Subject: New delivery robot for our hotels

We run delivery robots in hotels, own them and repair them ourselves. We need an indoor robot that carries orders from reception to the guest rooms and rides the lifts alone. We expect to take 2,000 a year. It should be a mid-priced machine.

Each trip serves two rooms, and neither guest may reach the other's order. So we need two locked compartments, each for 15 kg and a carton 240 mm wide, 220 mm high and 270 mm deep. A compartment opens by itself once the guest has confirmed at the robot. Nothing may then reach into the corridor beyond the robot's own footprint, and nothing that closes may press a finger with more than 40 N. Half a litre spilled in a compartment must not reach the electronics.

Our narrowest corridors are 750 mm wide, and the robot must turn round in them. Keep it within 500 mm wide, 600 mm deep and 1,200 mm high. Two people load it into a van, so 75 kg empty is the limit. Fully loaded it should do 1 m/s on the level, climb 1 in 10 and cross 12 mm lift sills in both directions. Floors are carpet or polished stone, and some landings have open stairs. When it creeps among people, a touch of 20 N must stop it.

It works 8 hours on a charge and recharges overnight at the docks we already have. These offer two sprung electrodes, one above the other, 113 and 148 mm above the floor, at 29.2 V and up to 4 A.

If it dies in a corridor, one member of staff must be able to get the orders out and roll it aside without power. Our technicians carry ordinary hand tools. They want to reach fuses, circuit boards and battery with the robot standing on the floor.

---

## What the corridor, ramp and sill demand

I budget 60 kg empty. The parts add up to more: chassis and tray 15.5, hubs 7.5, rockers and casters 4, battery 6, cabin frame 19.5, doors 6.5, shells 6, electronics 3, so about 68 kg. I size for 68 + 30 = 98 kg, or 961 N.

- Ramp of 1 in 10: 96 N, plus 24 N rolling resistance at 2.5%, so 120 N.
- Turning in 750 mm: the swept circle must stay well under that.
- Sills: the driven tyres must stay on the floor while a caster climbs.

## Layout: four choices

| Question | Chosen | Weighed | Why it loses |
|---|---|---|---|
| Steering | two driven wheels on the middle axle | steered axle | cannot turn on the spot in 750 mm |
| Tyre contact | rockers | six wheels fixed to the frame | front casters on a 12 mm sill raise the axle over 6 mm, and the tyres lose grip |
| Compartments | stacked | side by side | two 240 mm cartons leave 20 mm of the 500 for walls and drives |
| Doors | leaves drawn back beside the bay | leaves hinged outward | a 180 mm leaf would reach about 150 mm past the bumper |

With the axle in the middle and 70 mm base corners, the robot sweeps about 620 mm.

## Wheels that stay down

Each rocker is a folded 3 mm steel channel, with a hub motor under its tail and a caster under its nose. Its pivot lies 80 mm ahead of the axle and 104 mm behind the caster's swivel, so tyre and caster share the load. The two rear casters are fixed to the chassis. The body thus stands on firm points and does not rock on springs.

- **Torque:** 120 N × 0.0825 m / 2 = 5 N m a wheel. The hub gives 6.5 N m rated and 15 peak.
- **Speed:** 139 rpm on a 165 mm tyre is 1.2 m/s.
- **Grip:** I estimate 425 N on the two tyres, laden, so the ramp needs a friction of 120 / 425 = 0.28.
- **Pivot pin, 16 mm:** laden and level, the tyre's 212 N acts 69.7 mm from the post and the caster's 132 N 20.7 mm: 17,500 N mm / 402 mm³ = 44 MPa.
- **Casters:** rated 50 kg each; each carries about 14 kg laden, and 25 kg when the tyres are lifted off the floor.

The rocker has a price. A forward push tilts the body about the pivots, only 80 mm ahead of the centre of gravity: 667 N × 80 / 930 mm = 57 N at screen height, and nearer 40 N since the rockers' own weight does not help and the wheel springs, 43 N each, push the body up behind the pivots.

## Doors that stay inside the footprint

A carrier on a ball rail draws each leaf's outer edge straight back 180 mm. A roller near the inner edge runs 126 mm in a track slanted 15 degrees and swings the leaf in beside the bay. The leaf's edge comes only about 3 mm ahead of the cabin face, well behind the bumper.

A NEMA 17 stepper drives a rack through a 20-tooth, module 1 pinion: 0.2 N m / 10 mm = 20 N. Moving parts under 1.6 kg need 1.3 N to reach 80 mm/s in 0.1 s, plus friction. Near shut the linkage multiplies force, so the last 50 mm run at 6 N. I estimate 25 N on a finger; the full 20 N would give about 83 N.

A spring-extended solenoid bolt stands behind each shut carrier. Anyone could prise out a plain plug over it, so a cam lock sits in the side panel beside each bolt. Without power, staff give its key a quarter turn: the cam slides the bolt back 7.5 mm, where 6 free the carrier, and the leaf is pushed open.

## Spills, touch and stairs

Each bay liner has a lip 10 mm above its floor and holds about 0.6 litres. Gutters under the lower door slots drain outside the sensor band, and a kerb guards the cable opening.

The bumper cannot absorb a full-speed hit: 98 kg at 1.2 m/s is 71 J, or 8.8 kN over its 8 mm. It is a contact switch that trips after 2 mm, against 2 × 0.8 N/mm × 8 mm = 13 N of spring. Lidar, depth cameras and ultrasonic heads must prevent faster contact. Braking takes 98 × 1.2² / (2 × 0.5 × 425) = 0.33 m at a friction of 0.5, before any reaction time. Four downward range sensors look for stairs.

## Pieces and processes at 2,000 a year

Moulds pay on shells and repeated plastic parts; frame parts stay laser-cut and bent, which needs no tools of their own.

| Pieces | Material | Process and what it asks |
|---|---|---|
| Skirts, covers, band, sill, panels, cap, screen housing, leaves | PC-ABS | moulded; mostly 2.5 to 4 mm walls, drafted ribs and screw wells |
| Bay liners | ABS | moulded, 0.6 degree draft |
| Lips, lidar deck, side inlays | ABS | die-cut flat sheet |
| Light diffuser, camera window | PC | moulded |
| Racks, tracks | acetal | moulded |
| Insulator | PA6-GF30 | moulded |
| Chassis (4 mm); tray, beams, cabin floor, rockers, roller brackets (3 mm); hinge stiles (2 mm) | S235 | laser and bend, inner radius equal to thickness |
| Side walls, shelf, carriers, small brackets, battery hatch and strap (2 mm) | DC01 | laser and bend |
| Roof, back plate, button panel, leaf keepers | 5052-H32 | laser; roof tabs bent |
| Axle clamps, pivot posts, caster blocks, leaf stops | 6061-T6 | sawn from extruded bar, drilled |
| Posts, pivot pins | 11SMnPb30 | turned |
| Hinge pins | C10C | cold-headed |
| Pinions | sintered steel | pressed |
| Charge contacts | brass C260 | laser and bend, nickel-plated |
| Door meeting strips; battery pad | EPDM; foam | die-cut |
| Bumper springs; wheel springs | stainless 304; spring steel | coiled |
| Circuit boards | FR4 | etched, populated |

Two leaf moulds serve four doors, because each leaf also fits the opposite corner turned over. One side wall likewise serves both sides.

Hub motors, casters, steppers, rails, solenoids, cam locks, labels, battery, lidar, cameras, computers and wheel driver are bought.

## Power and cables

The dock's 29.2 V suits an eight-cell lithium iron phosphate pack. 25.6 V × 24 Ah = 614 Wh, which is 8.2 hours at 75 W. At 4 A it refills in about 6 hours with the robot switched off. Left on, it draws 55 W standing, about 2 A, and the refill takes about 12 hours.

Wheel leads leave through the hollow axles and have slack to the upper posts. One riser climbs through a 33 mm grommet and plugs into the cabin's trunk behind the rear panel. Base, cabin and cap can each be wired and tested alone.

## Building and repairing

Chassis, rockers, casters and tray come first, then battery, electronics, bumper, front cover and sensor band. The cabin is built separately and lands on two beams with four M6 screws. Cap, screen, panels and rear shells close it.

Two screws free the rear cover over the fuses, power board and motion board. Seven free a side panel over a door board. For a dead robot, two long screws under plugs in the lidar deck press the rockers' noses down. Twelve turns each lift the braked tyres about 7 mm, and it rolls on its casters.

## Check against the brief

The changes called for below are not yet drawn in the model that follows; all of them hold up its release.

| Target | Verdict |
|---|---|
| 500 × 600 × 1,200 mm | met as drawn: 442 × 523 × 1,074; to be checked again with the contact strips and the longer base |
| 75 kg | 68 kg by the parts sum, 71 with the 36 Ah pack; that leaves 4 kg for the other changes, so to be weighed with them; over my own 60 kg budget |
| Two locked bays, 15 kg | bolts provided, which only a staff key moves by hand, as anyone could prise out a plain plug and slide one back; shelf sags about 1 mm by calculation, load test to do |
| Carton | met: at least 269 × 253 mm inside, 302 deep to the lamp; 238 high between the lip and the sensor above the doorway |
| Turn in 750 mm | met as drawn: about 620 mm; a base 600 mm long with the same corners sweeps about 690, to be checked with the contact strips on |
| Lifts alone; opening for the guest | radio modem and touch screen provided; to be tested |
| 1 m/s; 1 in 10 | met on rating on hard floors: 1.2 m/s; 5 of 6.5 N m; on a carpeted ramp the rated torque covers a rolling resistance of up to (2 × 6.5 / 0.0825 − 96) / 961 = 6.4%, so that of your carpets is to be measured; the speed is missed on dark polished stone wherever a weak signal from the floor sensors holds the robot to 0.3 m/s, so sensors that reach further on dark stone must replace them |
| 12 mm sills | nose first, to be tested at 0.3 m/s; in reverse at a crawl, missed: the push itself loads the rear casters to about 380 N and leaves the tyres about 200 N of grip at a friction of 0.7, so I expect a stall near 4 mm. The controller therefore never backs it over a sill: it turns round in the lift and crosses nose first both ways. A full lift may leave no room for that, so a rear end that also climbs 12 mm in reverse is to be worked out; larger casters alone will not do, as at this load they would have to be far taller than the 85 mm under the chassis |
| Open doors within footprint | met: the leaf's edge swings to about 235 mm ahead of the axle, and the bumper stands at 260 |
| Finger, 40 N | to be tested; estimate 25 N |
| Touch, 20 N | at the front bumper to be tested, 13 N of spring plus friction; missed elsewhere, as sides, rear and cabin have no contact switch; they need contact strips that trip below 20 N, in front on sill and cap, as the doors have no room for them, and behind clear of the charge contacts; their shape, fixing and wiring are still to be worked out |
| Half a litre | met standing level, 0.6 litres; missed nose-down on the ramp, where most of it runs over the lip and, from the upper bay, can reach the edge sensor under the shelf; that sensor must be sealed or the lip raised |
| Stairs | to be tested; dark polished stone shortens the sensors' range, so where their signal is weak the controller holds the robot to 0.3 m/s. With a friction of 0.3 and 0.2 s to react, it then stops in 98 × 0.3² / (2 × 0.3 × 425) + 0.3 × 0.2 = 0.09 m, and the front sensors see the floor from 0.2 m ahead of the casters |
| 8 hours | to be tested when new; missed later, as 8.2 hours leaves nothing for ageing. The pack must be 36 Ah: 0.8 × 922 / 75 = 9.8 hours when worn to 80%, for 3 kg more and a refill of 9 hours switched off. At the drawn pack's density it fills 5.8 litres instead of 3.9, so its room is to be worked out with the battery's new place |
| Existing docks, overnight | met on position: contacts at 113 and 148 mm; refill of the 36 Ah pack in 9 hours switched off, to be tested; about 18 switched on, longer than a night, so the instructions have staff switch it off at the dock each evening |
| Dead robot | means provided; one-person trial to do |
| Service standing | met, with hex keys, for fuses, power, motion and door boards; missed for the battery and the light strip's board, which are freed from below, so the robot must be raised; the battery must move under the rear cover, sunk through the tray because only 81 mm are free above it, and the bumper's screws must turn from above, a layout still to be worked out |
| Middle price | not costed; parts, moulds and assembly are to be priced at 2,000 a year before release |

Two other weak spots remain. A forward push of about 40 N starts to tilt the empty robot, and I expect a stop with locked wheels on a floor of high grip to make it nod by 2 to 3 degrees. The pivots and front casters must move forward, in a base of at most 600 mm, until it topples forward no sooner than sideways, where the wheels stand about 160 mm out and 667 N × 160 / 1,070 mm = 100 N at screen height does it. A guest who leans harder can still topple it, so a label on each side warns against leaning. The label doesn't settle this hazard: a risk assessment must show whether 100 N is enough or the wheels have to stand wider. How far they move, and what tyre grip and turning room this and the battery's new place cost, is to be worked out and tested.

design.py (build123d, millimetres) builds the pieces and their assembly, and ends with product, the parts list, where each made piece names the folder of its shop programs. Its other words: bodies: what moves as one, the first standing still; joins: how the copies of a body hold; joints: a tree, each at 0 in the pose drawn; stops: copies that meet at the end of a range; loops: pins that close a linkage; couples: gears, screws, belts and cables; rolls: how it runs on the floor; springs: their two ends; order: each copy with the way it comes from, and how far; show: about six seconds of the product at work; along: threaded on before the wire is fixed; bends: pressed aside as the other moves; carries: the load of its use; yearly: how many are made in a year; spec: the ratings, loads, sizes and flows of such a product; drives: what moves each axis; tools: tool points with their payload; harnesses: wires and cables with their ends, holds and runs, cut to length. Part 1 of 4:

FILE: design.py
"""Hotel delivery robot: a two-wheel base on rockers under a cabin with two bays and four powered leaves."""

import math
from functools import cache

from build123d import *


# ---------------------------------------------------------------- sizes: skin
WALL, SILL_WALL = 3, 4  # moulded shells
DRAFT = 1
SEAM = 0.6
BOW = 2000  # radius of the front and rear faces
BUMPER_TRAVEL = 8  # the bumper stands this far ahead of the fixed shells
LIP_T, LIP_END = 2, -205  # the lip along the bumper's top edge
# A plan is: half width, front, rear, front corner radius, rear corner radius.
BASE_PLAN = (220, -260, 260, 70, 70)
COVER_PLAN = (BASE_PLAN[0], BASE_PLAN[1] + BUMPER_TRAVEL, *BASE_PLAN[2:])
BAND_PLAN = (170, -247, 235, 48, 48)
CABIN_PLAN = (200, -232, 240, 30, 50)
# A profile runs upward: inset from the plan, height, blend radius.
SKIRT_Z, SKIRT_TOP, COVER_Z, COVER_TOP = 30, 186.5, 188, 272
BAND_Z, BAND_TOP, EAR_Z, SILL_Z, SILL_TOP, CAP_Z = 318, 400, 336, 392, 466, 948
SKIRT_PROFILE = ((4, SKIRT_Z, 8), (3.2, 82, 0), (1.6, 83.5, 0), (0, 190, 0))
COVER_PROFILE = ((-0.5, 180, 0), (2, 215, 150), (16, COVER_TOP, 22))
BAND_PROFILE = ((3, BAND_Z, 13), (0, 410, 0))
SILL_PROFILE = ((-21.5, 316, 0), (-20, 406, 30), (-0.2, 457, 25), (0, SILL_TOP, 0), (3.3, SILL_TOP, 0), (3.5, SILL_TOP + 7, 0))
STRIP = (344, 6, 133)  # light strip: length, height, z
WINDOW, WINDOW_BAR = (42, 26, 224), 3  # depth camera window: width, height, z; the bar between its two panes
DECK_W, DECK_REAR, DECK_Z, DECK_T = 330, -97, 256, 2
NECK = (270, 288, 56, 40)  # width, depth, middle y, corner radius
NECK_TOP, NECK_RIM, KERB_H = BAND_Z - SEAM, 23, 10
CLIFF_X, CLIFF_Y, CLIFF_DIP = 127, {-1: -176, 1: 164}, 40  # the front fields cover the floor from 200 to 1,050 mm ahead of the casters
CLIFF_WINDOW, CLIFF_WINDOW_AT, CLIFF_PAD = (32, 26), 39, 2  # the pads sink the screw heads above the neck
EAR_Y = 190
SONAR_X, SONAR_Z, EYE_Z, SONAR_D = (-85, -62, 62, 85), 341, 361, 16
DOME_R, DOME_Y, DOME_TOP, CAP_EDGE, LAP = 1050, 12, 1027, 22, 4
SCREEN_W, SCREEN_H, SCREEN_TILT, SCREEN_AT = 258, 162, 24, (0, -139, 1037.5)
POD_TOP = 1068.5
LCD, LCD_Y = (229, 143, 5.5), -3  # standard 10.1 inch 1280 x 800 module
SOCKET_Y, SOCKET_DEPTH = 24, 17  # on the back of the display
PANEL_TILT, PANEL_W, PANEL_H = 35, 216, 46  # button panel behind the screen
INLAY = (305, 430, 22, 30)  # side inlay: length, height, middle y, corner radius
INLAY_T = 2
TAB_X, TAB_Y, TAB_W = CABIN_PLAN[0] - INLAY_T - WALL, -113, 30  # tabs of floor, shelf and roof that hold the side panels' fronts
SIDE_SCREW_Z, PLUG_D = 521, 16  # the row of the side screws and of the latch locks
REAR_X = 150  # seam between side and rear panels

# ---------------------------------------------------------------- sizes: doors
MID_Z = 712  # seam between the bays
DOOR_X, DOOR_GAP, DOOR_CORNER = 183, 2.5, 25
BAY_H, BAY_FRONT, BAY_REAR = 268, -104, 205
LEAF_T, LEAF_RIM = 2.5, 6
HINGE_X, HINGE_Y, HINGE_D = 172, -210, 5
LEAF_LINK, TRACK_ANGLE, TRACK_RUN, TRACK_T = 150, 15, 126, 6
ROLLER_D, ROLLER_W, ROLLER_DROP, ROLLER_REACH = 11, 5, 6, 11.5  # 685 bearing
LEAF_STOP, LEAF_STOP_Y = (20, 18, 6), -212
STILE_H, KEEPER_X, KEEPER_H, CATCH_D = 254, 30, 8, 5
HINGE_STILE, HINGE_STILE_AT = (16, 12, 252), (153, -215.5)  # angle behind the hinge edge: width, depth, length; x and y of its screws
GUTTER_DEPTH, GUTTER_WALL, GUTTER_RUN, GUTTER_FALL, OUTLET_D = 14, 2.5, 176, 5, 10
EDGE_BEAM_Y = -220  # upright range beam just behind the meeting edges of each bay
BAY_BEAM_Y, BAY_BEAM_D = BAY_FRONT + 6, 5.5  # level light beam in each bay's mouth, ahead of goods 300 deep, and its holes
LINER_H, LINER_LIP = BAY_H - 1.6, 13
DOOR_TRAVEL, LATCH_TRAVEL, LATCH_SPRING_L, LATCH_TAB = 180, 8, 22, 27
LOCK_Y, LOCK_BARREL, CAM = 13.2, 14, (18, 7, 2)  # behind the bolt; cam: reach, width, thickness. A quarter turn slides the tab 7.5 mm, and 6 free the carrier
MODULE, PINION_TEETH, RACK_GAPS, BACKLASH = 1, 20, 61, 0.2
MOTOR_X, MOTOR_Y, MOTOR_UP = 168, 6, 52
CARRIER_HALF, CARRIER_REAR, CARRIER_OUT = 30, 18, 190
BLOCK_Y, BLOCK_L, BLOCK_W, BLOCK_H = -8, 45.4, 27, 13  # MGN12H
BLOCK_SENSED = 15  # from the block's middle to an end sensor: on the steel body, 32.4 long between the plastic end caps
SENSOR_H = 8  # end and beam sensors
RAIL_L, RAIL_Y = 245, 82

# ---------------------------------------------------------------- sizes: frame, all
CHASSIS_T, PLATE, SHEET = 4, 3, 2
PAN_Z, PAN_X, PAN_Y = 31, 156, 120
STEP_Z, CHASSIS_X, CHASSIS_Y = 85, 204, 232
TRAY_Z, TRAY_X, TRAY_Y = 185, 187, 226
BEAM_Z, BEAM_X = 415, 186
POST_D, POST_X, POST_Y = 20, 95, (-25, 130)
WALL_X, WALL_REAR, WALL_SCREW_X = 143, 214, 154
WALL_WINDOW, WALL_WINDOWS = (110, 44), ((-20, 480), (120, 480), (100, 634))  # they save weight: size; y and z in the lower bay
TYRE_D, TYRE_W, TRACK, AXLE_D, AXLE_FLATS = 165, 45, 370, 16, 14
ARM_X, ARM_W, PIVOT_Y, PIVOT_Z, PIVOT_D = 136, 39, -80, 140, 16  # at this height drive and braking forces hardly change the tyres' load
PIVOT_POST, PIVOT_PLAY, POST_DOWEL = 30, 0.2, 5
CLAMP_L, CLAMP_H, CLAMP_BOLT = 56, 24, 21
SPRING_D, SPRING_WIRE, BUFFER_D, SEAT_H, BUMP_H = 25, 2.2, 20, 15, 50
WHEEL_SPRING_FREE, BUMPER_SPRING_FREE = 92, 24  # a wheel spring adds 43 N: the tyres bear 50% of the empty robot and 44% of the laden
ARM_RANGE = (-5.4, 6.7)  # to the rubber stops: all six wheels stay down over a 20 mm step, and on a raised sill the bump stop's cone gives
CASTER_NOTCH = (40, 18)  # in each end of the pan's front bend, for the trailing caster wheel at full bump: length and height
CASTER_X, CASTER_Y, CASTER_D, CASTER_TRAIL, CASTER_PLATE, CASTER_HOLES = {-1: ARM_X, 1: 156}, {-1: -184, 1: 190}, 63, 20, 60, 46
TOW_Y, TOW_L, TOW_GAP = -155, 130, 8
BUMPER_SPRING_X, BUMPER_SPRING_L, VANE_X, BUFFER_X, BUMPER_Z = 55, 18, 95, 130, 108
SWITCH_H, SWITCH_SLOT = 12.5, 10  # the beam crosses 2 mm inside the slot's mouth
TOWERS = ((-190, 116), (-42, 213), (42, 213), (190, 116))
SLEEVE_D, SLEEVE_L, SLEEVE_FLANGE = 6, 4, 1.5
BATTERY, BATTERY_RECESS, STRAP_W, STRAP_Y = (134, 200, 144), 40, 44, -25
DECK_PILLAR, COVER_PILLAR, BAND_PILLAR = 60, 75, 110
HUB_AXLE, HUB_SHOULDER = 71, 28  # from the wheel's middle to the axle's end and to the shoulder of its flats
COMPUTER, DRIVER, MODEM, RESISTOR = (140, 42, 110), (128, 97, 31), (80, 55, 20), (50, 16, 16)
DRIVER_PORTS = {"right motor": (50, -24, 7, 13), "right encoder": (50, 4, 6, 19), "left motor": (-50, -24, 7, 13), "left encoder": (-50, 4, 6, 19), "supply": (14, 30, 9, 17), "can": (-20, -34, 6, 9), "chopper": (50, 32, 9, 12)}
LIDAR_Y, LIDAR_Z, CAMERA_Y = -140, 230, -218
CONTACT_Z, CONTACT_W, CONTACT_L, CONTACT_OUT, INSULATOR_T = (113, 148), 14, 60, 28, 3
CONTACT_T, CONTACT_FOOT, CONTACT_TAB = 0.8, 17, 6.3  # IEC 61210 tab 6.3 x 0.8
FAN_X, FAN_Z = 108, 134
POWER_BOARD, MOTION_BOARD, DOOR_BOARD, LIGHT_BOARD, PCB = (230, 70), (130, 66), (110, 76), (300, 20), 1.6
TRUNK_X, TRUNK_Y, TRUNK_HOLE, BREAK_Z = -50, 222, 38, 555
CLEAR = {3: 3.4, 4: 4.5, 5: 5.5, 6: 6.6, 8: 9}
STANDOFF_D, STUD_D = 4.2, 3
CLINCH = {3: 4.2, 4: 5.4, 5: 6.4, 6: 8.7}  # holes for self-clinching nuts

PAN_TOP, STEP_TOP, TRAY_TOP = PAN_Z + CHASSIS_T, STEP_Z + CHASSIS_T, TRAY_Z + PLATE
HALF_H = SHEET / 2 + BAY_H
FLOOR_TOP, ROOF_Z = MID_Z - HALF_H, MID_Z + HALF_H
FLOOR_Z, ROOF_TOP = FLOOR_TOP - PLATE, ROOF_Z + PLATE
BAY_Z = FLOOR_TOP + BAY_H / 2
WALL_OUT = WALL_X + SHEET
AXLE_Z = TYRE_D / 2
ARM_Z = AXLE_Z + 0.5 + CLAMP_H
ARM_TOP, CLAMP_Z = ARM_Z + PLATE, 2 * AXLE_Z - ARM_Z
CLAMP_W = TRACK - 2 * (HUB_SHOULDER + ARM_X)
BUSH_SPAN = ARM_W + 2 + 2 * PIVOT_PLAY
SIDE_PILLAR = TAB_X - WALL_OUT
CONTACT_TAB_X = -(CONTACT_L / 2 + CONTACT_FOOT + 1.5 * CONTACT_T)
ROLLER_X = HINGE_X - LEAF_LINK
PITCH_R = MODULE * PINION_TEETH / 2
RACK_Y = MOTOR_Y - (RACK_GAPS // 2 - 1) * math.pi * MODULE

# Sockets on the boards: series, x, y, turn, nets from pin 1.
BUS = ["+24V", "GND", "CANH", "CANL"]
LINK_PINS = ["+12V", "GND", "CANH", "CANL", "RELAY", "STOPPED", "RELEASE", "LEVEL", "LIVE", "DOCKED", "LIFT_ON", "FILL_ON"]
TRUNK_PINS = [*BUS, *BUS, "+12V", "GND", "+12V", "STOP", "KEY", "FREE", "KEY", "ON"]
BRAKE_PINS = ["BRAKE", "GND"]
LIGHT_PINS, LIGHT_SOCKET_X = ["+12V", "LIGHT"], 32
POWER_PLUGS = {"J1": (28.5, -24), "J2": (1.5, -24), "J3": (-106, 14), "J7": (-54, -25), "J11": (72, -27)}
POWER_SOCKETS = {
    "J4": ("XH", -26, -25, 0, ["PC", "GND"]),
    "J5": ("XH", -87, -25, 0, LINK_PINS),
    "J6": ("PH", -107, -8, 90, ["+12V", "GND"]),
    "J8": ("XH", 49, -18, 90, BRAKE_PINS),
    "J9": ("XH", -109, -18, 90, BRAKE_PINS),
    "J10": ("PH", -16, -25, 0, BUS[1:]),
}
MOTION_SOCKETS = {
    "J1": ("XH", 56, 0, 90, LINK_PINS),
    "J2": ("PH", -56, 0, 90, [*[n for s in ("BUMP_R", "BUMP_L") for n in ("+5V", "GND", s)], *LIGHT_PINS]),
    "J3": ("PH", 2, -26, 0, [n for k in range(4) for n in ("+5V", "GND", f"SONAR_{k + 1}")]),
    "J4": ("PH", 32, -26, 0, BUS[1:] * 2),
    "J5": ("PH", -20, 26, 0, [n for k in range(4) for n in ("+5V", "GND", f"FLOOR_{k + 1}")]),
}
EDGE_PINS = ["+24V", "GND", "EDGE"]
DOOR_SOCKETS = {"J1": ("XH", 47, 0, 90, BUS), "J8": ("PH", 47, 17, 90, ["+24V", "LAMP", *EDGE_PINS]), "J9": ("PH", -47, 0, 90, EDGE_PINS)}
for k, (s, n) in enumerate(((1, "A"), (-1, "B"))):
    DOOR_SOCKETS[f"J{2 + k}"] = ("XH", -24, s * 30, 0, [f"{coil}_{n}" for coil in ("1B", "1A", "2A", "2B")])
    DOOR_SOCKETS[f"J{4 + k}"] = ("PH", -47, s * 17.5, 90, ["+24V", "GND", f"SHUT_{n}", "+24V", "GND", f"BEAM_{n}", "+24V", f"LATCH_{n}", "GND", f"BOLT_{n}"])
    DOOR_SOCKETS[f"J{6 + k}"] = ("PH", 36, s * 31, 0, ["+24V", "GND", f"OPEN_{n}"])

RIGHT, LEFT, BACK, FRONT, UP, DOWN = (1, 0, 0), (-1, 0, 0), (0, 1, 0), (0, -1, 0), (0, 0, 1), (0, 0, -1)
ON = (Align.CENTER, Align.CENTER, Align.MIN)
UNDER = (Align.CENTER, Align.CENTER, Align.MAX)
FROM_EDGE = (Align.CENTER, Align.MIN)
CUT = Mode.SUBTRACT


# ---------------------------------------------------------------- places
def at(x, y, z, up=UP, along=None):
    """A place whose z axis points along up."""
    return Plane((x, y, z), x_dir=along or (BACK if up[0] else RIGHT), z_dir=up).location


def flipped(place, sx=1, sz=1):
    """The same place on the other side (sx) or in the other bay (sz), for pieces that are symmetric about their XZ plane."""
    p = Plane(place)
    way = lambda v: (v.X * sx, v.Y, v.Z * sz)
    return Plane((p.origin.X * sx, p.origin.Y, MID_Z + (p.origin.Z - MID_Z) * sz), x_dir=way(p.x_dir), z_dir=way(p.z_dir)).location


SIDES = {"right": 1, "left": -1}
LEAVES = {"lower right": (1, 1), "upper right": (1, -1), "lower left": (-1, 1), "upper left": (-1, -1)}
CASTERS = {"front right": (1, -1), "front left": (-1, -1), "rear right": (1, 1), "rear left": (-1, 1)}


def both_sides(*spots):
    return [flipped(p, sx) for sx in SIDES.values() for p in spots]


def all_leaves(*spots):
    return [flipped(p, sx, sz) for sx, sz in LEAVES.values() for p in spots]


def grid(place, dx, dy, z=0):
    """Two or four places round the middle of place, dx and dy apart."""
    return [place * Pos(x, y, z) for x in sorted({-dx / 2, dx / 2}) for y in sorted({-dy / 2, dy / 2})]


def within(place, spots):
    return [place.inverse() * p for p in spots]


OVER = Rot(180, 0, 0)
SCREEN = Location(SCREEN_AT, (SCREEN_TILT, 0, 0))
PANEL = SCREEN * Pos(0, SCREEN_H / 2, 0) * Rot(-SCREEN_TILT - PANEL_TILT, 0, 0) * Pos(0, 35, 0)
PANEL_HOLES = {"Release button": -78, "Debug port": -40, "Stop button": 0, "Power button": 40}
SPEAKER_X = 74

caster_at = [at(sx * CASTER_X[sy], CASTER_Y[sy], STEP_Z) for sx, sy in CASTERS.values()]
pivot_post_at = at(ARM_X - (BUSH_SPAN + PIVOT_POST) / 2, PIVOT_Y, PAN_TOP)
arm_at = at(ARM_X, 0, ARM_Z, UP, BACK)
cliff_at = [at(sx * CLIFF_X, CLIFF_Y[sy], BAND_Z + WALL + CLIFF_PAD, UP, (0, sy, 0)) for sx, sy in CASTERS.values()]
floor_sensor_at = [p * Pos(0, 0, 2 * SHEET) * Rot(0, CLIFF_DIP - 90, 0) * Pos(17, 0, -2 * SHEET) * OVER for p in cliff_at]
switch_at = both_sides(at(VANE_X, -CHASSIS_Y, BUMPER_Z, FRONT))
buffer_at = both_sides(at(BUFFER_X, -CHASSIS_Y, BUMPER_Z, FRONT))
light_at = at(0, -CHASSIS_Y - 4, STRIP[2], FRONT)
fan_at = at(-FAN_X, CHASSIS_Y - CHASSIS_T, FAN_Z, FRONT)
insulator_at = at(0, CHASSIS_Y, sum(CONTACT_Z) / 2, BACK)
contact_at = [at(0, CHASSIS_Y + INSULATOR_T, z, BACK) for z in CONTACT_Z]
charge_socket_at = at(FAN_X, CHASSIS_Y, FAN_Z, BACK)
lidar_at = at(0, LIDAR_Y, LIDAR_Z)
camera_at = at(0, CAMERA_Y, WINDOW[2], FRONT)
computer_at = at(0, -38, TRAY_TOP)
computer_ports = {
    **{name: at(x, 0, COMPUTER[2], UP, BACK) for name, x in (("supply", -56), ("can", -36), ("screen", -6), ("eye", 30), ("rear eye", 54))},
    **{name: at(COMPUTER[0] / 2, -12, z, RIGHT, UP) for name, z in (("camera", 22), ("lidar", 46))},
}
driver_at = at(0, 60, TRAY_TOP)
resistor_at = at(156, 36, TRAY_TOP, UP, BACK)
power_at = at(30, 189, TRAY_Z + 10)
motion_at = at(-146, 93, TRAY_Z + 10, UP, BACK)
modem_at = at(30, 70, ROOF_TOP)
wall_at = [at(WALL_X, 0, MID_Z, RIGHT), at(-WALL_X, 0, MID_Z, LEFT)]
door_board_at = [p * Pos(122, 0, 8) for p in wall_at]
liner_at = [at(0, BAY_FRONT, z + LINER_H / 2, BACK, LEFT) for z in (FLOOR_TOP, MID_Z + SHEET / 2)]
rail_at = at(WALL_OUT, RAIL_Y, BAY_Z, RIGHT)
block_at = at(WALL_OUT, BLOCK_Y, BAY_Z, RIGHT)
carrier_at = at(WALL_OUT + BLOCK_H, 0, BAY_Z, RIGHT)
rack_at = at(MOTOR_X + PITCH_R, RACK_Y, BAY_Z + CARRIER_HALF)
stepper_at = at(MOTOR_X, MOTOR_Y, BAY_Z + MOTOR_UP, DOWN, BACK)
bracket_at = at(WALL_OUT, MOTOR_Y, BAY_Z + MOTOR_UP, RIGHT, UP)
latch_at = at(WALL_OUT, CARRIER_REAR + 4.8, BAY_Z - CARRIER_HALF - 21, RIGHT, UP)
end_sensor_at = [at(WALL_OUT, y, BAY_Z + BLOCK_W / 2 + 1.5, RIGHT, UP) for y in (BLOCK_Y - BLOCK_SENSED, BLOCK_Y + DOOR_TRAVEL + BLOCK_SENSED)]  # each switches 1 to 2 mm before its end
latch_lock_at = all_leaves(at(TAB_X + WALL, latch_at.position.Y + LOCK_Y, SIDE_SCREW_Z, RIGHT, UP))
beam_at = at(WALL_OUT, BAY_BEAM_Y, BAY_Z, RIGHT)
track_at = at(ROLLER_X, HINGE_Y, FLOOR_Z) * Rot(0, 0, TRACK_ANGLE) * Pos(TRACK_RUN / 2, 0, 0) * Rot(0, 0, 90) * OVER
gutter_at = at(ROLLER_X, HINGE_Y, FLOOR_Z) * Rot(0, 0, TRACK_ANGLE) * OVER
hinge_stile_at = at(*HINGE_STILE_AT, BAY_Z, BACK)
roller_at = at(ROLLER_X, HINGE_Y, FLOOR_TOP + DOOR_GAP, UP, BACK)
leaf_stop_at, keeper_at = [[flipped(at(0, LEAF_STOP_Y, z, up, BACK), sz=sz) for sz in (1, -1)] for z, up in ((FLOOR_TOP, UP), (MID_Z - SHEET / 2, DOWN))]
edge_sensor_at = [at(0, EDGE_BEAM_Y, z, DOWN, BACK) for z in (MID_Z - SHEET / 2 - KEEPER_H, ROOF_Z - LEAF_STOP[2])]
hinge_at = [at(sx * HINGE_X, HINGE_Y, MID_Z + sz * (BAY_Z - MID_Z)) for sx, sz in LEAVES.values()]
inlay_at = at(CABIN_PLAN[0] - INLAY_T, INLAY[2], MID_Z, RIGHT)
door_stop_at = all_leaves(*[at(WALL_OUT, y, BAY_Z - 11.5, RIGHT) for y in (BLOCK_Y - BLOCK_L / 2 - 4, BLOCK_Y + DOOR_TRAVEL + BLOCK_L / 2 + 4)])
cabin_beam_at = [at(0, y, BEAM_Z, UP, BACK) for y in POST_Y]
battery_at = at(0, 0, PAN_Z)
strap_at = battery_at * Pos(0, STRAP_Y, 0)
grommet_at = [*both_sides(at(POST_X, POST_Y[1] - 25, TRAY_Z)), at(48, 134, TRAY_Z), at(-92, -172, TRAY_Z), at(-112, 182, TRAY_Z), at(138, 134, TRAY_Z)]
floor_grommet_at, roof_grommet_at = at(TRUNK_X, TRUNK_Y - 7, FLOOR_Z), at(0, -168, ROOF_Z)

# Tie bridges, each between two holes; the cable runs along the place's x.
chassis_tie = at(-4, -196, STEP_TOP)
tray_ties = [at(x, y, TRAY_TOP, UP, BACK) for x, y in ((-95, 45), (-116, 5), (130, -105), (112, -165), (-120, -95))] + [at(-45, 135, TRAY_TOP)]
beam_ties = [at(x, y, BEAM_Z, DOWN, BACK) for x in (-30, 30) for y in POST_Y]
BEAM_MID_TIE = OVER * Rot(0, 0, 90)
wall_ties = [at(WALL_OUT, 25, 684, RIGHT), *[at(WALL_OUT, -51, z, RIGHT, UP) for z in (655, 540)]]
trunk_ties = [at(TRUNK_X, WALL_REAR + SHEET, z, BACK, UP) for z in (485, 625, 790, 915)]
cross_ties = [at(x, WALL_REAR + SHEET, MID_Z, BACK) for x in (135, -135, 45)]
roof_ties = [at(x, y, ROOF_TOP, UP, BACK) for x, y in ((TRUNK_X, 150), (-25, 10), (36, -35), (-45, -115))]


def board_holes(size):
    """Mounting holes of a board, from its middle."""
    if size == LIGHT_BOARD:
        return [Pos(x, 0, 0) for x in (-144, -48, 48, 144)]
    return grid(Pos(), size[0] - 10, size[1] - 10) + ([Pos(-30, -12, 0), Pos(52, -30, 0), Pos(-2, 30, 0)] if size == POWER_BOARD else [])


def on_boards(spots, size, z):
    return [p * hole * Pos(0, 0, z) for p in spots for hole in board_holes(size)]


# Each screw stands where its head bears.
caster_screws = [s for p in caster_at for s in grid(p * OVER, CASTER_HOLES, CASTER_HOLES, 2.5)]
pivot_post_screws = both_sides(pivot_post_at * Pos(0, 0, -CHASSIS_T) * OVER)
post_dowels = both_sides(*grid(pivot_post_at * OVER, 0, PIVOT_POST - 9, CHASSIS_T))  # they set the wheels' toe
clamp_bolts = both_sides(*grid(at(ARM_X, 0, CLAMP_Z, DOWN), 0, 2 * CLAMP_BOLT))
nose_screws = both_sides(*grid(at(ARM_X, CASTER_Y[-1], ARM_TOP), 0, 24))
# Twelve turns of a tow screw press an arm's nose down and lift its braked tyre 7 mm: the robot then rolls on its casters without any power.
tow_screws = both_sides(at(ARM_X, TOW_Y, ARM_TOP + TOW_GAP + TOW_L))
tow_nuts, tow_plug_at = both_sides(at(ARM_X, TOW_Y, TRAY_Z, DOWN)), both_sides(at(ARM_X, TOW_Y, DECK_Z + DECK_T))
strap_nuts = grid(strap_at, BATTERY[0] + 30, 24, SHEET)
hatch_screws = grid(battery_at * OVER, BATTERY[0] + 24, BATTERY[1] - 26, SHEET)
floor_sensor_screws = [s for p in floor_sensor_at for s in grid(p, 0, 28, 2)]
cliff_pads = [p * Pos(-11, 0, -WALL) * OVER for p in cliff_at]
cliff_screws = [s for p in cliff_pads for s in grid(p, 10, 0)]
switch_screws = [s for p in switch_at for s in grid(p, 28, 0, 2)]
spigot_screws = both_sides(at(BUMPER_SPRING_X, -CHASSIS_Y, BUMPER_Z, FRONT))
fan_screws = grid(fan_at, 50, 50, 15)
insulator_screws = grid(insulator_at, 124, 44, INSULATOR_T)
contact_screws = [s for p in contact_at for s in grid(p, CONTACT_L + 20, 0, CONTACT_T)]
foot_screws = grid(at(0, 0, STEP_Z, DOWN), 150, 280)
tray_screws = [p * Pos(0, 0, STEP_Z - TRAY_TOP) * OVER for p in foot_screws] + both_sides(pivot_post_at * Pos(0, 0, TRAY_TOP - PAN_TOP))
post_screws = both_sides(*[at(POST_X, y, TRAY_Z, DOWN) for y in POST_Y])
beam_screws = [p * Pos(0, 0, TRAY_Z - BEAM_Z - PLATE) * OVER for p in post_screws]
lidar_screws = grid(lidar_at * OVER, 44, 44, SHEET)
camera_screws = grid(camera_at * Pos(0, -8, 0) * OVER, 24, 0, SHEET)
lidar_bracket_screws = grid(at(0, LIDAR_Y, TRAY_TOP), 100, 44, SHEET)
computer_screws = grid(computer_at, 110, 56, 2)
driver_screws = grid(driver_at, 140, 76, 3)
resistor_screws = grid(resistor_at, 40, 23, 2)[::3]
bumper_sleeves = [at(x, -y + BUMPER_TRAVEL / 2, STEP_Z, DOWN) for x, y in TOWERS]
skirt_screws = [at(x, y, STEP_Z - WALL, DOWN) for x, y in TOWERS]
deck_pillars, front_pillars, rear_pillars = [both_sides(at(x, y, TRAY_TOP)) for x, y in ((135, -196), (174, -40), (174, 180))]
cover_screws = [p * Pos(0, 0, high + WALL) for spots, high in ((deck_pillars, DECK_PILLAR), (front_pillars, COVER_PILLAR)) for p in spots]
lid_screws = [p * Pos(0, 0, COVER_PILLAR + WALL) for p in rear_pillars]
deck_screws = both_sides(at(150, -122, DECK_Z + DECK_T))
band_pillars = [at(sx * 148, y - 28, FLOOR_Z - PLATE, DOWN) for y in POST_Y for sx in SIDES.values()]
band_studs = [p * Pos(0, 0, -PLATE) for p in band_pillars]
band_screws = [p * Pos(0, 0, BAND_PILLAR + WALL) for p in band_pillars]
cabin_screws = both_sides(*[at(174, y + 28, FLOOR_TOP) for y in POST_Y])
sill_screws = both_sides(at(177, 62, FLOOR_TOP + SILL_WALL), at(175, 188, FLOOR_TOP + SILL_WALL))
wall_screws = all_leaves(*[at(WALL_SCREW_X, y, FLOOR_Z, DOWN) for y in (-80, 50, 190)])
shelf_screws = both_sides(*[at(WALL_OUT, y, MID_Z - 11, RIGHT) for y in (-80, 45, 196)])
back_screws = both_sides(*[at(WALL_SCREW_X, WALL_REAR + SHEET, MID_Z + z, BACK) for z in (-215, -60, 60, 215)])
liner_screws = [s for p in liner_at for s in grid(p, 220, 200, WALL_REAR + SHEET - BAY_FRONT)]
rail_screws = all_leaves(*[rail_at * Pos(x, 0, 3.5) for x in (-62.5, -12.5, 62.5, 112.5)])
block_screws = all_leaves(*grid(block_at, 20, 20, BLOCK_H + SHEET))
carrier_dowels = all_leaves(*grid(block_at * Pos(0, BLOCK_W / 2 + 1.5, 0), 28, 0, BLOCK_H + SHEET))  # they lie on the block's datum side, and level the carrier
rack_screws = all_leaves(*[rack_at * Pos(7.5, y, 3) for y in (-85, 0, 85)])
stepper_screws = all_leaves(*grid(stepper_at, 31, 31, SHEET))  # NEMA 17
bracket_screws = all_leaves(*grid(bracket_at * Pos(-18, 0, 0), 0, 34, SHEET))
latch_screws = all_leaves(*grid(latch_at, 0, 36, 2))
sensor_screws = all_leaves(*[p * Pos(14, 0, SENSOR_H) for p in (*end_sensor_at, beam_at)])
roof_track_nuts = [track_at * Pos(x, s * y, 3) for x, y in ((13.5, 55), (-13.5, 28)) for s in (1, -1)]
gutter_nuts = grid(gutter_at * Pos(TRACK_RUN / 2, 0, 0), 110, 27, 3)
track_nuts = [flipped(p, sx, sz) for sx, sz in LEAVES.values() for p in (gutter_nuts if sz > 0 else roof_track_nuts)]
stile_screws = all_leaves(*[s for span in (2 * CARRIER_HALF + 3, HINGE_STILE[2] - 12) for s in grid(hinge_stile_at, 0, span, SHEET)])
leaf_screws = all_leaves(*[roller_at * at(PLATE - ROLLER_REACH, 0, z, RIGHT) for z in (22, 92, 162, 232)])
catch_screws = all_leaves(roller_at * Pos(0, 0, STILE_H - PLATE) * OVER)
leaf_stop_screws = grid(leaf_stop_at[0], 0, 9, LEAF_STOP[2]) + grid(leaf_stop_at[1] * OVER, 0, 9, PLATE)
keeper_screws = [s for p in keeper_at for s in grid(p, 0, 9, KEEPER_H)]
side_screws = all_leaves(*[at(TAB_X + WALL, y, SIDE_SCREW_Z, RIGHT) for y in (70, 146)])
side_pillars = [s * Pos(0, 0, -WALL - SIDE_PILLAR) for s in side_screws]
jamb_screws = [at(sx * (TAB_X + WALL), TAB_Y, z, (sx, 0, 0)) for sx in SIDES.values() for z in (SIDE_SCREW_Z, MID_Z - sx * 12, 2 * MID_Z - SIDE_SCREW_Z)]
rear_screws = grid(at(0, WALL_REAR + SHEET + WALL, MID_Z, BACK), 250, 400)
cap_screws = both_sides(at(172, 56, ROOF_Z, DOWN), at(170, 165, ROOF_Z, DOWN))
screen_screws = grid(SCREEN * Pos(0, 10, 0), 110, 64, -10.5)
screen_bracket_screws = grid(at(0, -133, ROOF_Z, DOWN), 162, 38)  # undone from the upper bay, so that cap and screen lift off together
panel_screws = grid(PANEL, PANEL_W - 12, 0, SHEET)
modem_nuts = grid(modem_at, 92, 0, 2)
lamp_at = [p * Pos(0, 95, BAY_REAR - BAY_FRONT - 2.5) for p in liner_at]


# ---------------------------------------------------------------- features
def holes(spots, d, depth=12):
    """Holes along the shanks of screws that stand at spots."""
    with Locations(*[p * Pos(0, 0, 0.5) for p in spots]):
        Cylinder(d / 2, depth + 0.5, align=UNDER, mode=CUT)


def bridges(ties, depth=PLATE):
    holes([s for p in ties for s in grid(p, 0, 10)], CLEAR[4], depth)


def fold(face, x, y, toward, width, t, angle=90):
    """A bend of inner radius t that leaves the sheet on face at (x, y); gives the plane of the flange, with y pointing away from the bend."""
    root = face.location * Pos(x, y, 0) * Rot(0, 0, toward - 90)
    centre = 2 * t if angle > 0 else -t
    line = Plane(root * Pos(0, 0, centre))
    section = Face.make_rect(width, t, Plane(root * Pos(0, 0, t / 2) * Rot(90, 0, 0)))
    revolve(section, Axis(line.origin, line.x_dir * math.copysign(1, angle)), abs(angle))
    return Plane(root * Pos(0, 0, centre) * Rot(angle, 0, 0) * Pos(0, 0, -centre))


def flange(face, x, y, toward, width, length, t, angle=90):
    """A bend with a plain flange behind it."""
    plane = fold(face, x, y, toward, width, t, angle)
    extrude(Face.make_rect(width, length, Plane(plane.location * Pos(0, length / 2, 0))), t, dir=plane.z_dir)
    return plane


@cache
def plan(sizes, inset=0, z=0):
    """An outline with straight sides, bowed ends and round corners."""
    half, front, rear, r_front, r_rear = sizes
    with BuildSketch(Plane.XY.offset(z)) as s:
        Rectangle(2 * (half - inset), 1000)
        for y in (front + BOW, rear - BOW):
            with Locations((0, y)):
                Circle(BOW - inset, mode=Mode.INTERSECT)
        corners = s.vertices().sort_by(Axis.Y)
        fillet(corners[:2], r_front - inset)
        fillet(s.vertices().sort_by(Axis.Y)[-2:], r_rear - inset)
    return s.sketch.face()


@cache
def hull(sizes, profile, wall=0):
    """The solid that a profile sweeps round a plan, wall inside its skin."""
    core = min(sizes[3:]) - 3
    points = [Vector(core, profile[0][1]), *(Vector(i, z) for i, z, _ in profile), Vector(core, profile[-1][1])]
    inward = [Vector(b.Y - a.Y, a.X - b.X).normalized() for a, b in zip(points, points[1:])]
    moved = [p + (m + n) * (wall / (1 + m.dot(n))) for p, m, n in zip(points, [inward[0], *inward], [*inward, inward[-1]])]
    with BuildPart() as p:
        with BuildSketch(Plane((sizes[0], 0, 0), x_dir=LEFT, z_dir=BACK)) as s:
            with BuildLine():
                last = moved[0]
                for corner, m, n, (_, _, r) in zip(moved[1:], inward, inward[1:], profile):
                    half = math.radians(m.get_angle(n)) / 2
                    reach = (r + math.copysign(wall, m.cross(n).Z)) * math.tan(half) if r else 0
                    line = Line(last, corner + Vector(m.Y, -m.X) * reach)
                    last = corner + Vector(-n.Y, n.X) * reach
                    if r:
                        Bezier(line @ 1, corner, last, weights=[1, math.cos(half), 1])
                Polyline(last, moved[-1], moved[0])
            make_face()
        for edge in plan(sizes).edges():
            start, way = edge @ 0, edge % 0
            inside = Vector(-way.Y, way.X) * math.copysign(1, way.cross(-start).Z)
            section = Plane(start, x_dir=inside, z_dir=inside.cross(Vector(UP))) * s.sketch_local.face()
            if edge.geom_type == GeomType.LINE:
                extrude(section, edge.length, dir=way)
            else:
                revolve(section, Axis(edge.arc_center, way.cross(inside)), math.degrees(edge.length / edge.radius))
        extrude(plan(sizes, core, moved[0].Y), moved[-1].Y - moved[0].Y, dir=UP)
    return p.part


def wells(screws, d, depth, wall):
    """Sinks a drafted screw well down to each screw's head."""
    with Locations(*[p * Pos(0, 0, -wall) for p in screws]):
        Cone(d / 2 + wall, d / 2 + wall + depth * math.tan(math.radians(DRAFT)), depth, align=ON, mode=CUT)


def keep(x0, x1, y0, y1, z0, z1, mode=Mode.INTERSECT):
    with Locations((x0, y0, z0)):
        Box(x1 - x0, y1 - y0, z1 - z0, align=Align.MIN, mode=mode)


def front_prism(w, h, z, r, bar=0, taper=0):
    """A rounded opening's room, from a little behind the front wall forward; a bar parts it in two."""
    count = 2 if bar else 1
    with BuildPart() as p:
        with BuildSketch(Plane(at(0, -230, z, FRONT))):
            with GridLocations((w + bar) / 2, 0, count, 1):
                RectangleRounded((w - bar) / count, h, r)
        extrude(amount=80, taper=taper)
    return p.part


def pane(sizes, profile, w, h, z, r, bar=0):
    """A flush pane for an opening in the base's front, with a glue flange behind the wall."""
    with BuildPart() as p:
        add(front_prism(w + 6, h + 6, z, r + 3))
        add(hull(sizes, profile, WALL + 0.05), mode=Mode.INTERSECT)
        add(front_prism(w, h, z, r, bar, 0.6))
        add(hull(sizes, profile), mode=Mode.INTERSECT)
        add(hull(sizes, profile, WALL + 1.5), mode=CUT)
    return p.part


# ---------------------------------------------------------------- base shells
@cache
def skirt_body(wall, end, drop=0):
    with BuildPart() as p:
        add(hull(BASE_PLAN, SKIRT_PROFILE, wall))
        wells([at(x, end * y, STEP_Z - WALL - drop, DOWN) for x, y in TOWERS], 26, 70, wall)
    return p.part


def skirt(end, drop=0):
    """Half of the skirt, open below, with four towers that reach the chassis."""
    with BuildPart() as p:
        add(skirt_body(0, end, drop))
        add(skirt_body(WALL, end, drop), mode=CUT)
        keep(-300, 300, *sorted((end * (BUMPER_TRAVEL + 1) / 2, end * 300)), 0, SKIRT_TOP)
        with BuildSketch(Plane.XY.offset(SKIRT_Z - 1)):
            add(plan(BASE_PLAN, 8))
            with Locations(*[(math.copysign(205, x), end * y) for x, y in TOWERS[::3]]):
                RectangleRounded(70, 40, 19, mode=CUT)
            with Locations((0, end * 238)):
                RectangleRounded(124, 90, 19, mode=CUT)
            with Locations((0, end * 259)):
                RectangleRounded(210, 40, 6, mode=CUT)
        extrude(amount=8, mode=CUT)
    return p.part


def make_bumper():
    """Floats on four sleeves, so that either corner gives by the whole travel while the other stays out."""
    seat_y = -CHASSIS_Y - BUMPER_SPRING_L
    rib_z, lean = SKIRT_Z + 2, math.tan(math.radians(0.5))
    with BuildPart() as ribs:  # spring cradles and switch vanes
        with BuildSketch(Plane.XY.offset(rib_z)):
            for sx in SIDES.values():
                for dx, y in ((-7, seat_y + 6), (0, seat_y + (BUMPER_Z - 5 - rib_z) * lean), (7, seat_y + 6), (VANE_X - BUMPER_SPRING_X, (BUMPER_Z - rib_z) * lean - CHASSIS_Y - SWITCH_H)):
                    with Locations((sx * (BUMPER_SPRING_X + dx), y)):
                        Rectangle(2.7, 25, align=(Align.CENTER, Align.MAX))
        extrude(amount=BUMPER_Z + 8 - rib_z, taper=0.5)
        with BuildSketch(Plane.XY.offset(rib_z)):
            with Locations(*[(sx * BUMPER_SPRING_X, seat_y + 2) for sx in SIDES.values()]):
                Rectangle(2.7, 8)
        extrude(amount=BUMPER_Z - 5.3 - rib_z, taper=0.5)
        add(hull(BASE_PLAN, SKIRT_PROFILE, WALL / 2), mode=Mode.INTERSECT)
    with BuildPart() as p:
        add(skirt(-1, SLEEVE_L - WALL))
        add(ribs.part)
        add(front_prism(*STRIP, 2.5), mode=CUT)
        keep(-300, 300, -300, LIP_END + 0.3, SKIRT_TOP - LIP_T, COVER_Z, CUT)
        with BuildSketch(Plane.XY.offset(STEP_Z)):
            with Locations(*[(x, -y) for x, y in TOWERS[::3]]):
                SlotOverall(SLEEVE_D + BUMPER_TRAVEL, SLEEVE_D + 2, rotation=90)
            with Locations(*[(x, -y) for x, y in TOWERS[1:3]]):
                RectangleRounded(SLEEVE_D + 6, SLEEVE_D + BUMPER_TRAVEL + 1, SLEEVE_D / 2)
        extrude(amount=-6, mode=CUT)
    return p.part


def make_bumper_lip():
    """Solvent-welded on the bumper's edge. It covers the travel gap, and slides in under the base cover."""
    with BuildPart() as p:
        with BuildSketch():
            add(plan(BASE_PLAN))
            add(plan(COVER_PLAN, WALL), mode=CUT)
            with Locations((0, LIP_END)):
                Rectangle(500, 500, align=FROM_EDGE, mode=CUT)
        extrude(amount=LIP_T)
    return p.part


def rear_openings():
    """Slots for the charge contacts, vents for the fan, and among the inlet's slots the way to the charge socket"""
    with BuildSketch(Plane(at(0, 240, 0, BACK, LEFT))) as s:
        with Locations(*[(0, z) for z in CONTACT_Z]):
            RectangleRounded(CONTACT_L + 3, CONTACT_W + 3, 1.5)
        with Locations(*[(x, FAN_Z + 9 * k) for x in (FAN_X, -FAN_X) for k in range(-3, 4) if x > 0 or abs(k) > 1]):
            SlotOverall(56, 4)
        with Locations((-FAN_X, FAN_Z)):
            Circle(11)
    return s.sketch


def make_rear_skirt():
    with BuildPart() as p:
        add(skirt(1))
        extrude(rear_openings(), 30, dir=BACK, mode=CUT)
        holes(skirt_screws, CLEAR[4], 5)
    return p.part


def make_light_diffuser():
    return pane(BASE_PLAN, SKIRT_PROFILE, *STRIP, 2.5)


def make_camera_window():
    return pane(COVER_PLAN, COVER_PROFILE, *WINDOW, 4, WINDOW_BAR)


def deck_outline(grow, z):
    with BuildSketch(Plane.XY.offset(z)) as s:
        with Locations((0, DECK_REAR - 100)):
            RectangleRounded(DECK_W + 2 * grow, 200 + 2 * grow, 16 + grow)
    return s.sketch


def neck_outline(inset, z):
    with BuildSketch(Plane.XY.offset(z)) as s:
        with Locations((0, NECK[2])):
            RectangleRounded(NECK[0] - 2 * inset, NECK[1] - 2 * inset, NECK[3] - inset)
    return s.sketch


@cache
def cover_body(wall):
    with BuildPart() as p:
        add(hull(COVER_PLAN, COVER_PROFILE, wall))
        extrude(deck_outline(wall, DECK_Z - wall), 30, taper=-3, mode=CUT)
        extrude(neck_outline(wall, COVER_TOP - 8), NECK_TOP - wall - COVER_TOP + 8, taper=2)
        wells(cover_screws + lid_screws, 10, 30, wall)
    return p.part


def cover(end):
    """Half of the base's cover, with half of the neck."""
    with BuildPart() as p:
        add(cover_body(0))
        add(cover_body(WALL), mode=CUT)
        split(bisect_by=Plane.XY.offset(COVER_Z))
        extrude(neck_outline(NECK_RIM, BAND_Z - 5), 10, mode=CUT)
        holes(cover_screws + lid_screws, CLEAR[4], 5)
        keep(-300, 300, *sorted((end * SEAM / 2, end * 300)), 0, BAND_TOP)
    return p.part


def make_rear_cover():
    """Two screws from above free it with the robot standing. It slides out rearward, and lays boards, fuses and the battery's plug open"""
    return cover(1)


def make_base_cover():
    """With the deck off, its own and the lidar bracket's screws out and the tow screws two turns in, it slides forward from under the band, and brings lidar and camera with it."""
    with BuildPart() as p:
        add(cover(-1))
        with BuildSketch(Plane.XY.offset(COVER_TOP - WALL)):  # tongues under the rear cover
            with GridLocations(2 * 165, 0, 2, 1):
                RectangleRounded(30, 16, 3)
        extrude(amount=-2.5)
        add(front_prism(*WINDOW, 4, WINDOW_BAR), mode=CUT)
        with BuildSketch(Pos(0, LIDAR_Y, DECK_Z)):
            Circle(34)
            with GridLocations(144, 0, 2, 1):  # hand holes under the deck
                RectangleRounded(62, 66, 6)
        extrude(amount=-WALL, mode=CUT)
        with Locations(*[s * Pos(0, 0, -DECK_T - WALL) for s in deck_screws]):
            Cone(2.9, 3, 6, align=UNDER)
        holes(deck_screws, 2.3)
        holes(tow_plug_at, PLUG_D + 3, DECK_T + WALL)
    return p.part


def make_lidar_deck():
    with BuildPart() as p:
        with BuildSketch():
            add(deck_outline(-0.8, 0))
            add(plan(COVER_PLAN, 15), mode=Mode.INTERSECT)
            with Locations((0, LIDAR_Y)):
                Circle(33, mode=CUT)
        extrude(amount=DECK_T)
        holes(within(Pos(0, 0, DECK_Z), deck_screws), CLEAR[3])
        holes(within(Pos(0, 0, DECK_Z), tow_plug_at), PLUG_D)
    return p.part


def band_openings(end):
    """In front, four sonars and a camera; behind, the docking camera"""
    with BuildSketch(Plane(at(0, BAND_PLAN[1 if end < 0 else 2] - end * 11, 0, FRONT))) as s:
        with Locations(*[(x, SONAR_Z) for x in SONAR_X if end < 0], (0, EYE_Z)):
            Circle(SONAR_D / 2 + 0.05)
    return s.sketch


@cache
def band_body(wall):
    with BuildPart() as p:
        add(hull(BAND_PLAN, BAND_PROFILE, wall))
        wells(band_screws, 10, 20, wall)
        wells(cliff_pads, 17, 5, wall)
    return p.part


def neck_opening():
    with BuildPart() as p:
        extrude(neck_outline(NECK_RIM, BAND_Z), WALL + KERB_H, taper=DRAFT)
    return p.part


def make_sensor_band():
    """Hangs from the cabin beams. A kerb round the neck's opening keeps spills from the electronics, and two drains let them out."""
    floor = BAND_Z + WALL
    with BuildPart() as p:
        add(band_body(0))
        add(band_body(WALL), mode=CUT)
        split(bisect_by=Plane.XY.offset(BAND_TOP), keep=Keep.BOTTOM)
        extrude(neck_outline(NECK_RIM - 2.4, floor), KERB_H, taper=DRAFT)
        add(neck_opening(), mode=CUT)
        holes(both_sides(at(148, 40, floor)), 8)
        with BuildSketch(*[c * Pos(CLIFF_WINDOW_AT, 0, -CLIFF_PAD) for c in cliff_at]):  # the floor sensors look out here
            RectangleRounded(*CLIFF_WINDOW, 4)
        extrude(amount=WALL, both=True, mode=CUT)
        for end in (-1, 1):
            extrude(band_openings(end), 20, dir=(0, end, 0), mode=CUT)
        holes(band_screws, CLEAR[4], 5)
        holes(cliff_screws, CLEAR[3], 5)
    return p.part


# ---------------------------------------------------------------- cabin shells
def doorway():
    with BuildSketch(Plane(at(0, -190, MID_Z, FRONT))) as s:
        RectangleRounded(2 * (DOOR_X + DOOR_GAP), 2 * HALF_H, DOOR_CORNER + DOOR_GAP)
    return s.sketch


@cache
def sill_body(wall):
    with BuildPart() as p:
        add(hull(CABIN_PLAN, SILL_PROFILE, wall))
        wells(sill_screws, 11, 50, wall)
    return p.part


def sill_arches():
    """What is open under the sill, ahead of and behind its two side ears."""
    with BuildSketch(Plane.YZ) as s:
        Polygon((-300, 300), (300, 300), (300, SILL_Z), (EAR_Y + 4, SILL_Z), (EAR_Y, EAR_Z), (-EAR_Y, EAR_Z), (-EAR_Y - 4, SILL_Z), (-300, SILL_Z), align=None)
        fillet([v for v in s.vertices() if abs(v.X) < 250 and v.Y > EAR_Z + 1], 12)
    return s.sketch


def make_sill():
    with BuildPart() as returns:  # the ears' end faces
        with BuildSketch(Plane.XY.offset(EAR_Z)):
            with GridLocations(438, 2 * EAR_Y - 5, 2, 2):
                Rectangle(32, 1.6)
        extrude(amount=130, taper=-0.5)
        add(hull(CABIN_PLAN, SILL_PROFILE, WALL / 2), mode=Mode.INTERSECT)
    with BuildPart() as p:
        add(sill_body(0))
        add(sill_body(SILL_WALL), mode=CUT)
        extrude(sill_arches(), 300, both=True, mode=CUT)
        add(returns.part)
        with BuildSketch(Plane.XY.offset(SILL_TOP)):
            add(plan(CABIN_PLAN, 8))
            with Locations(*[(s.position.X + math.copysign(18, s.position.X), s.position.Y) for s in sill_screws]):
                SlotOverall(60, 24, mode=CUT)
        extrude(amount=20, mode=CUT)
        for z, room in ((SILL_TOP - 10, 0.5), (SILL_TOP, 2.5)):  # notches for the floor's tabs
            with Locations((0, TAB_Y, z)):
                Box(2 * (TAB_X + room), TAB_W + 3, 20, align=ON, mode=CUT)
        extrude(doorway(), 80, dir=FRONT, mode=CUT)
        holes(sill_screws, CLEAR[4], 5)
    return p.part


def inlay_outline(grow):
    with BuildSketch() as s:
        RectangleRounded(INLAY[0] + 2 * grow, INLAY[1] + 2 * grow, INLAY[3] + grow)
    return s.sketch


@cache
def cabin_body(wall):
    with BuildPart() as p:
        extrude(plan(CABIN_PLAN, wall, 400), 620, dir=UP)
        extrude(inlay_at * Pos(0, 0, -wall) * inlay_outline(wall), 10, taper=-10, mode=CUT)
        wells(rear_screws, 11, 40, wall)
    return p.part


def cabin_skin():
    """The cabin's wall between sill and cap, rebated at the top for the cap's lip."""
    with BuildPart() as p:
        add(cabin_body(0))
        add(cabin_body(WALL), mode=CUT)
        keep(-300, 300, -300, 300, SILL_TOP + SEAM, CAP_Z - SEAM)
        extrude(plan(CABIN_PLAN, 1.4, CAP_Z - LAP - SEAM), 10, dir=UP, mode=CUT)
    return p.part

@cache
def side_skin():
    """The right side panel without its screw holes. Ribs carry the jamb back to the front screws."""
    with BuildPart() as p:
        add(cabin_skin())
        split(bisect_by=Plane.YZ)
        keep(0, REAR_X + SEAM / 2, 200, 300, 0, 1100, CUT)
        keep(0, DOOR_X + DOOR_GAP, -300, -150, 0, 1100, CUT)
        with BuildSketch(Plane(at(CABIN_PLAN[0] - 9, -200, MID_Z, RIGHT))):  # ribs, and a ledge under the shelf
            with Locations(*[(0, z) for z in (-172, -56, 56, 172)]):
                Rectangle(170, 1.7, align=(Align.MIN, Align.CENTER))
            with Locations((0, -SHEET / 2 - 1.3)):
                Rectangle(72, 1.7, align=(Align.MIN, Align.CENTER))
        extrude(amount=6.5, taper=-0.6)
    return p.part


def make_right_panel():
    with BuildPart() as p:
        add(side_skin())
        holes(side_screws + jamb_screws, CLEAR[4], 5)
        holes(latch_lock_at, PLUG_D + 0.2, 5)
    return p.part


def make_left_panel():
    with BuildPart() as p:
        add(side_skin())
        mirror(about=Plane.YZ, mode=Mode.REPLACE)
        holes(side_screws + jamb_screws, CLEAR[4], 5)
        holes(latch_lock_at, PLUG_D + 0.2, 5)
    return p.part


def make_side_inlay():
    with BuildPart() as p:
        extrude(inlay_outline(-0.5), INLAY_T)
        holes([s * OVER for s in within(inlay_at, latch_lock_at[:2])], PLUG_D + 4)
        holes([s * OVER for s in within(inlay_at, side_screws[:4] + jamb_screws[:3])], 8.5)  # these heads lie flush
    return p.part


def make_rear_panel():
    with BuildPart() as p:
        add(cabin_skin())
        keep(SEAM / 2 - REAR_X, REAR_X - SEAM / 2, 200, 300, 0, 1100)
        holes(rear_screws, CLEAR[4], 5)
    return p.part


@cache
def cap_body(wall):
    with BuildPart() as pod:
        with BuildSketch(Plane.XY.offset(985)):
            with Locations((0, -95)):
                RectangleRounded(SCREEN_W + 3 - 2 * wall, 240 - 2 * wall, 9 - wall)
        extrude(amount=POD_TOP - 985 - wall, taper=DRAFT)
        for slope in (SCREEN, PANEL):
            split(bisect_by=Plane(slope).offset(-wall), keep=Keep.BOTTOM)
    with BuildPart() as p:
        extrude(plan(CABIN_PLAN, wall - 20 * math.tan(math.radians(DRAFT)), CAP_Z - 20), 120, taper=DRAFT)
        with Locations(at(0, DOME_Y, DOME_TOP - DOME_R, RIGHT, DOWN)):
            Sphere(DOME_R - wall, mode=Mode.INTERSECT)
        fillet(p.faces().filter_by(GeomType.SPHERE)[0].edges(), CAP_EDGE - wall)
        add(pod.part)
    return p.part


def make_top_cap(drilled=True):
    with BuildPart() as rebate:
        keep(-300, 300, -300, 300, 900, CAP_Z, Mode.ADD)
        extrude(plan(CABIN_PLAN, 1.7, CAP_Z - LAP), LAP, taper=-DRAFT, mode=CUT)
    with BuildPart() as bosses:
        with Locations(*[s * Pos(0, 0, -PLATE) for s in cap_screws]):
            Cone(4, 3.5, 50, align=UNDER)
        add(cap_body(WALL / 2), mode=Mode.INTERSECT)
    with BuildPart() as p:
        add(cap_body(0))
        add(cap_body(WALL), mode=CUT)
        add(rebate.part, mode=CUT)
        extrude(doorway(), 80, dir=FRONT, mode=CUT)
        add(bosses.part)
        holes(cap_screws, 2.8, 14)
        with BuildSketch(Plane.XY.offset(990)):
            with Locations((0, SCREEN_AT[1] - 2)):
                RectangleRounded(LCD[0] + 10, LCD[1] - 2, 3)
            with Locations((0, PANEL.position.Y - 1)):
                RectangleRounded(PANEL_W - 30, 30, 3)
        extrude(amount=100, mode=CUT)
        if drilled:
            holes(panel_screws, CLEAR[3], 7)
    return p.part


def screen_tub(wall, top):
    """The step round the LCD module and the deeper well round its computer"""
    with BuildPart() as p:
        for w, h, y, depth in ((LCD[0] + 8, LCD[1] + 8, LCD_Y, 7), (200, 122, 0, 13)):
            with BuildSketch(Pos(0, y, top)):
                RectangleRounded(w - 2 * wall, h - 2 * wall, 5 - wall)
            extrude(amount=wall - depth - top, taper=2)
    return p.part


def make_screen_housing():
    with BuildPart() as p:
        with BuildSketch():
            RectangleRounded(SCREEN_W, SCREEN_H, 7)
        extrude(amount=4, taper=2)
        add(screen_tub(0, 0))
        with BuildSketch(Plane.XY.offset(2.5)):
            add(glass_outline(0.3))
        extrude(amount=2, mode=CUT)
        add(screen_tub(2.5, 2.5), mode=CUT)
        with BuildSketch(Plane.XY.offset(-9)):  # the display's sockets
            with Locations((0, SOCKET_Y)):
                RectangleRounded(86, 30, 4)
        extrude(amount=-5, mode=CUT)
        holes(within(SCREEN, screen_screws), CLEAR[4], 5)
    return p.part


def glass_outline(grow):
    """The cover glass, notched for the microphone brow at its top."""
    with BuildSketch() as s:
        RectangleRounded(SCREEN_W - 5 + 2 * grow, SCREEN_H - 5 + 2 * grow, 4.5 + grow)
        with Locations((0, SCREEN_H / 2)):
            RectangleRounded(62 - 2 * grow, 21 - 2 * grow, 4 - grow, mode=CUT)
    return s.sketch


def make_button_panel():
    with BuildPart() as p:
        with BuildSketch():
            RectangleRounded(PANEL_W, PANEL_H, 8)
            with Locations(*[(x, 0) for x in PANEL_HOLES.values()]):
                Circle(8.1, mode=CUT)  # 16 mm panel switches
            with Locations((SPEAKER_X, 0)):
                with GridLocations(5, 0, 4, 1):
                    SlotOverall(16, 2.4, rotation=90, mode=CUT)
        extrude(amount=SHEET)
        holes(within(PANEL, panel_screws), CLEAR[3])
    return p.part
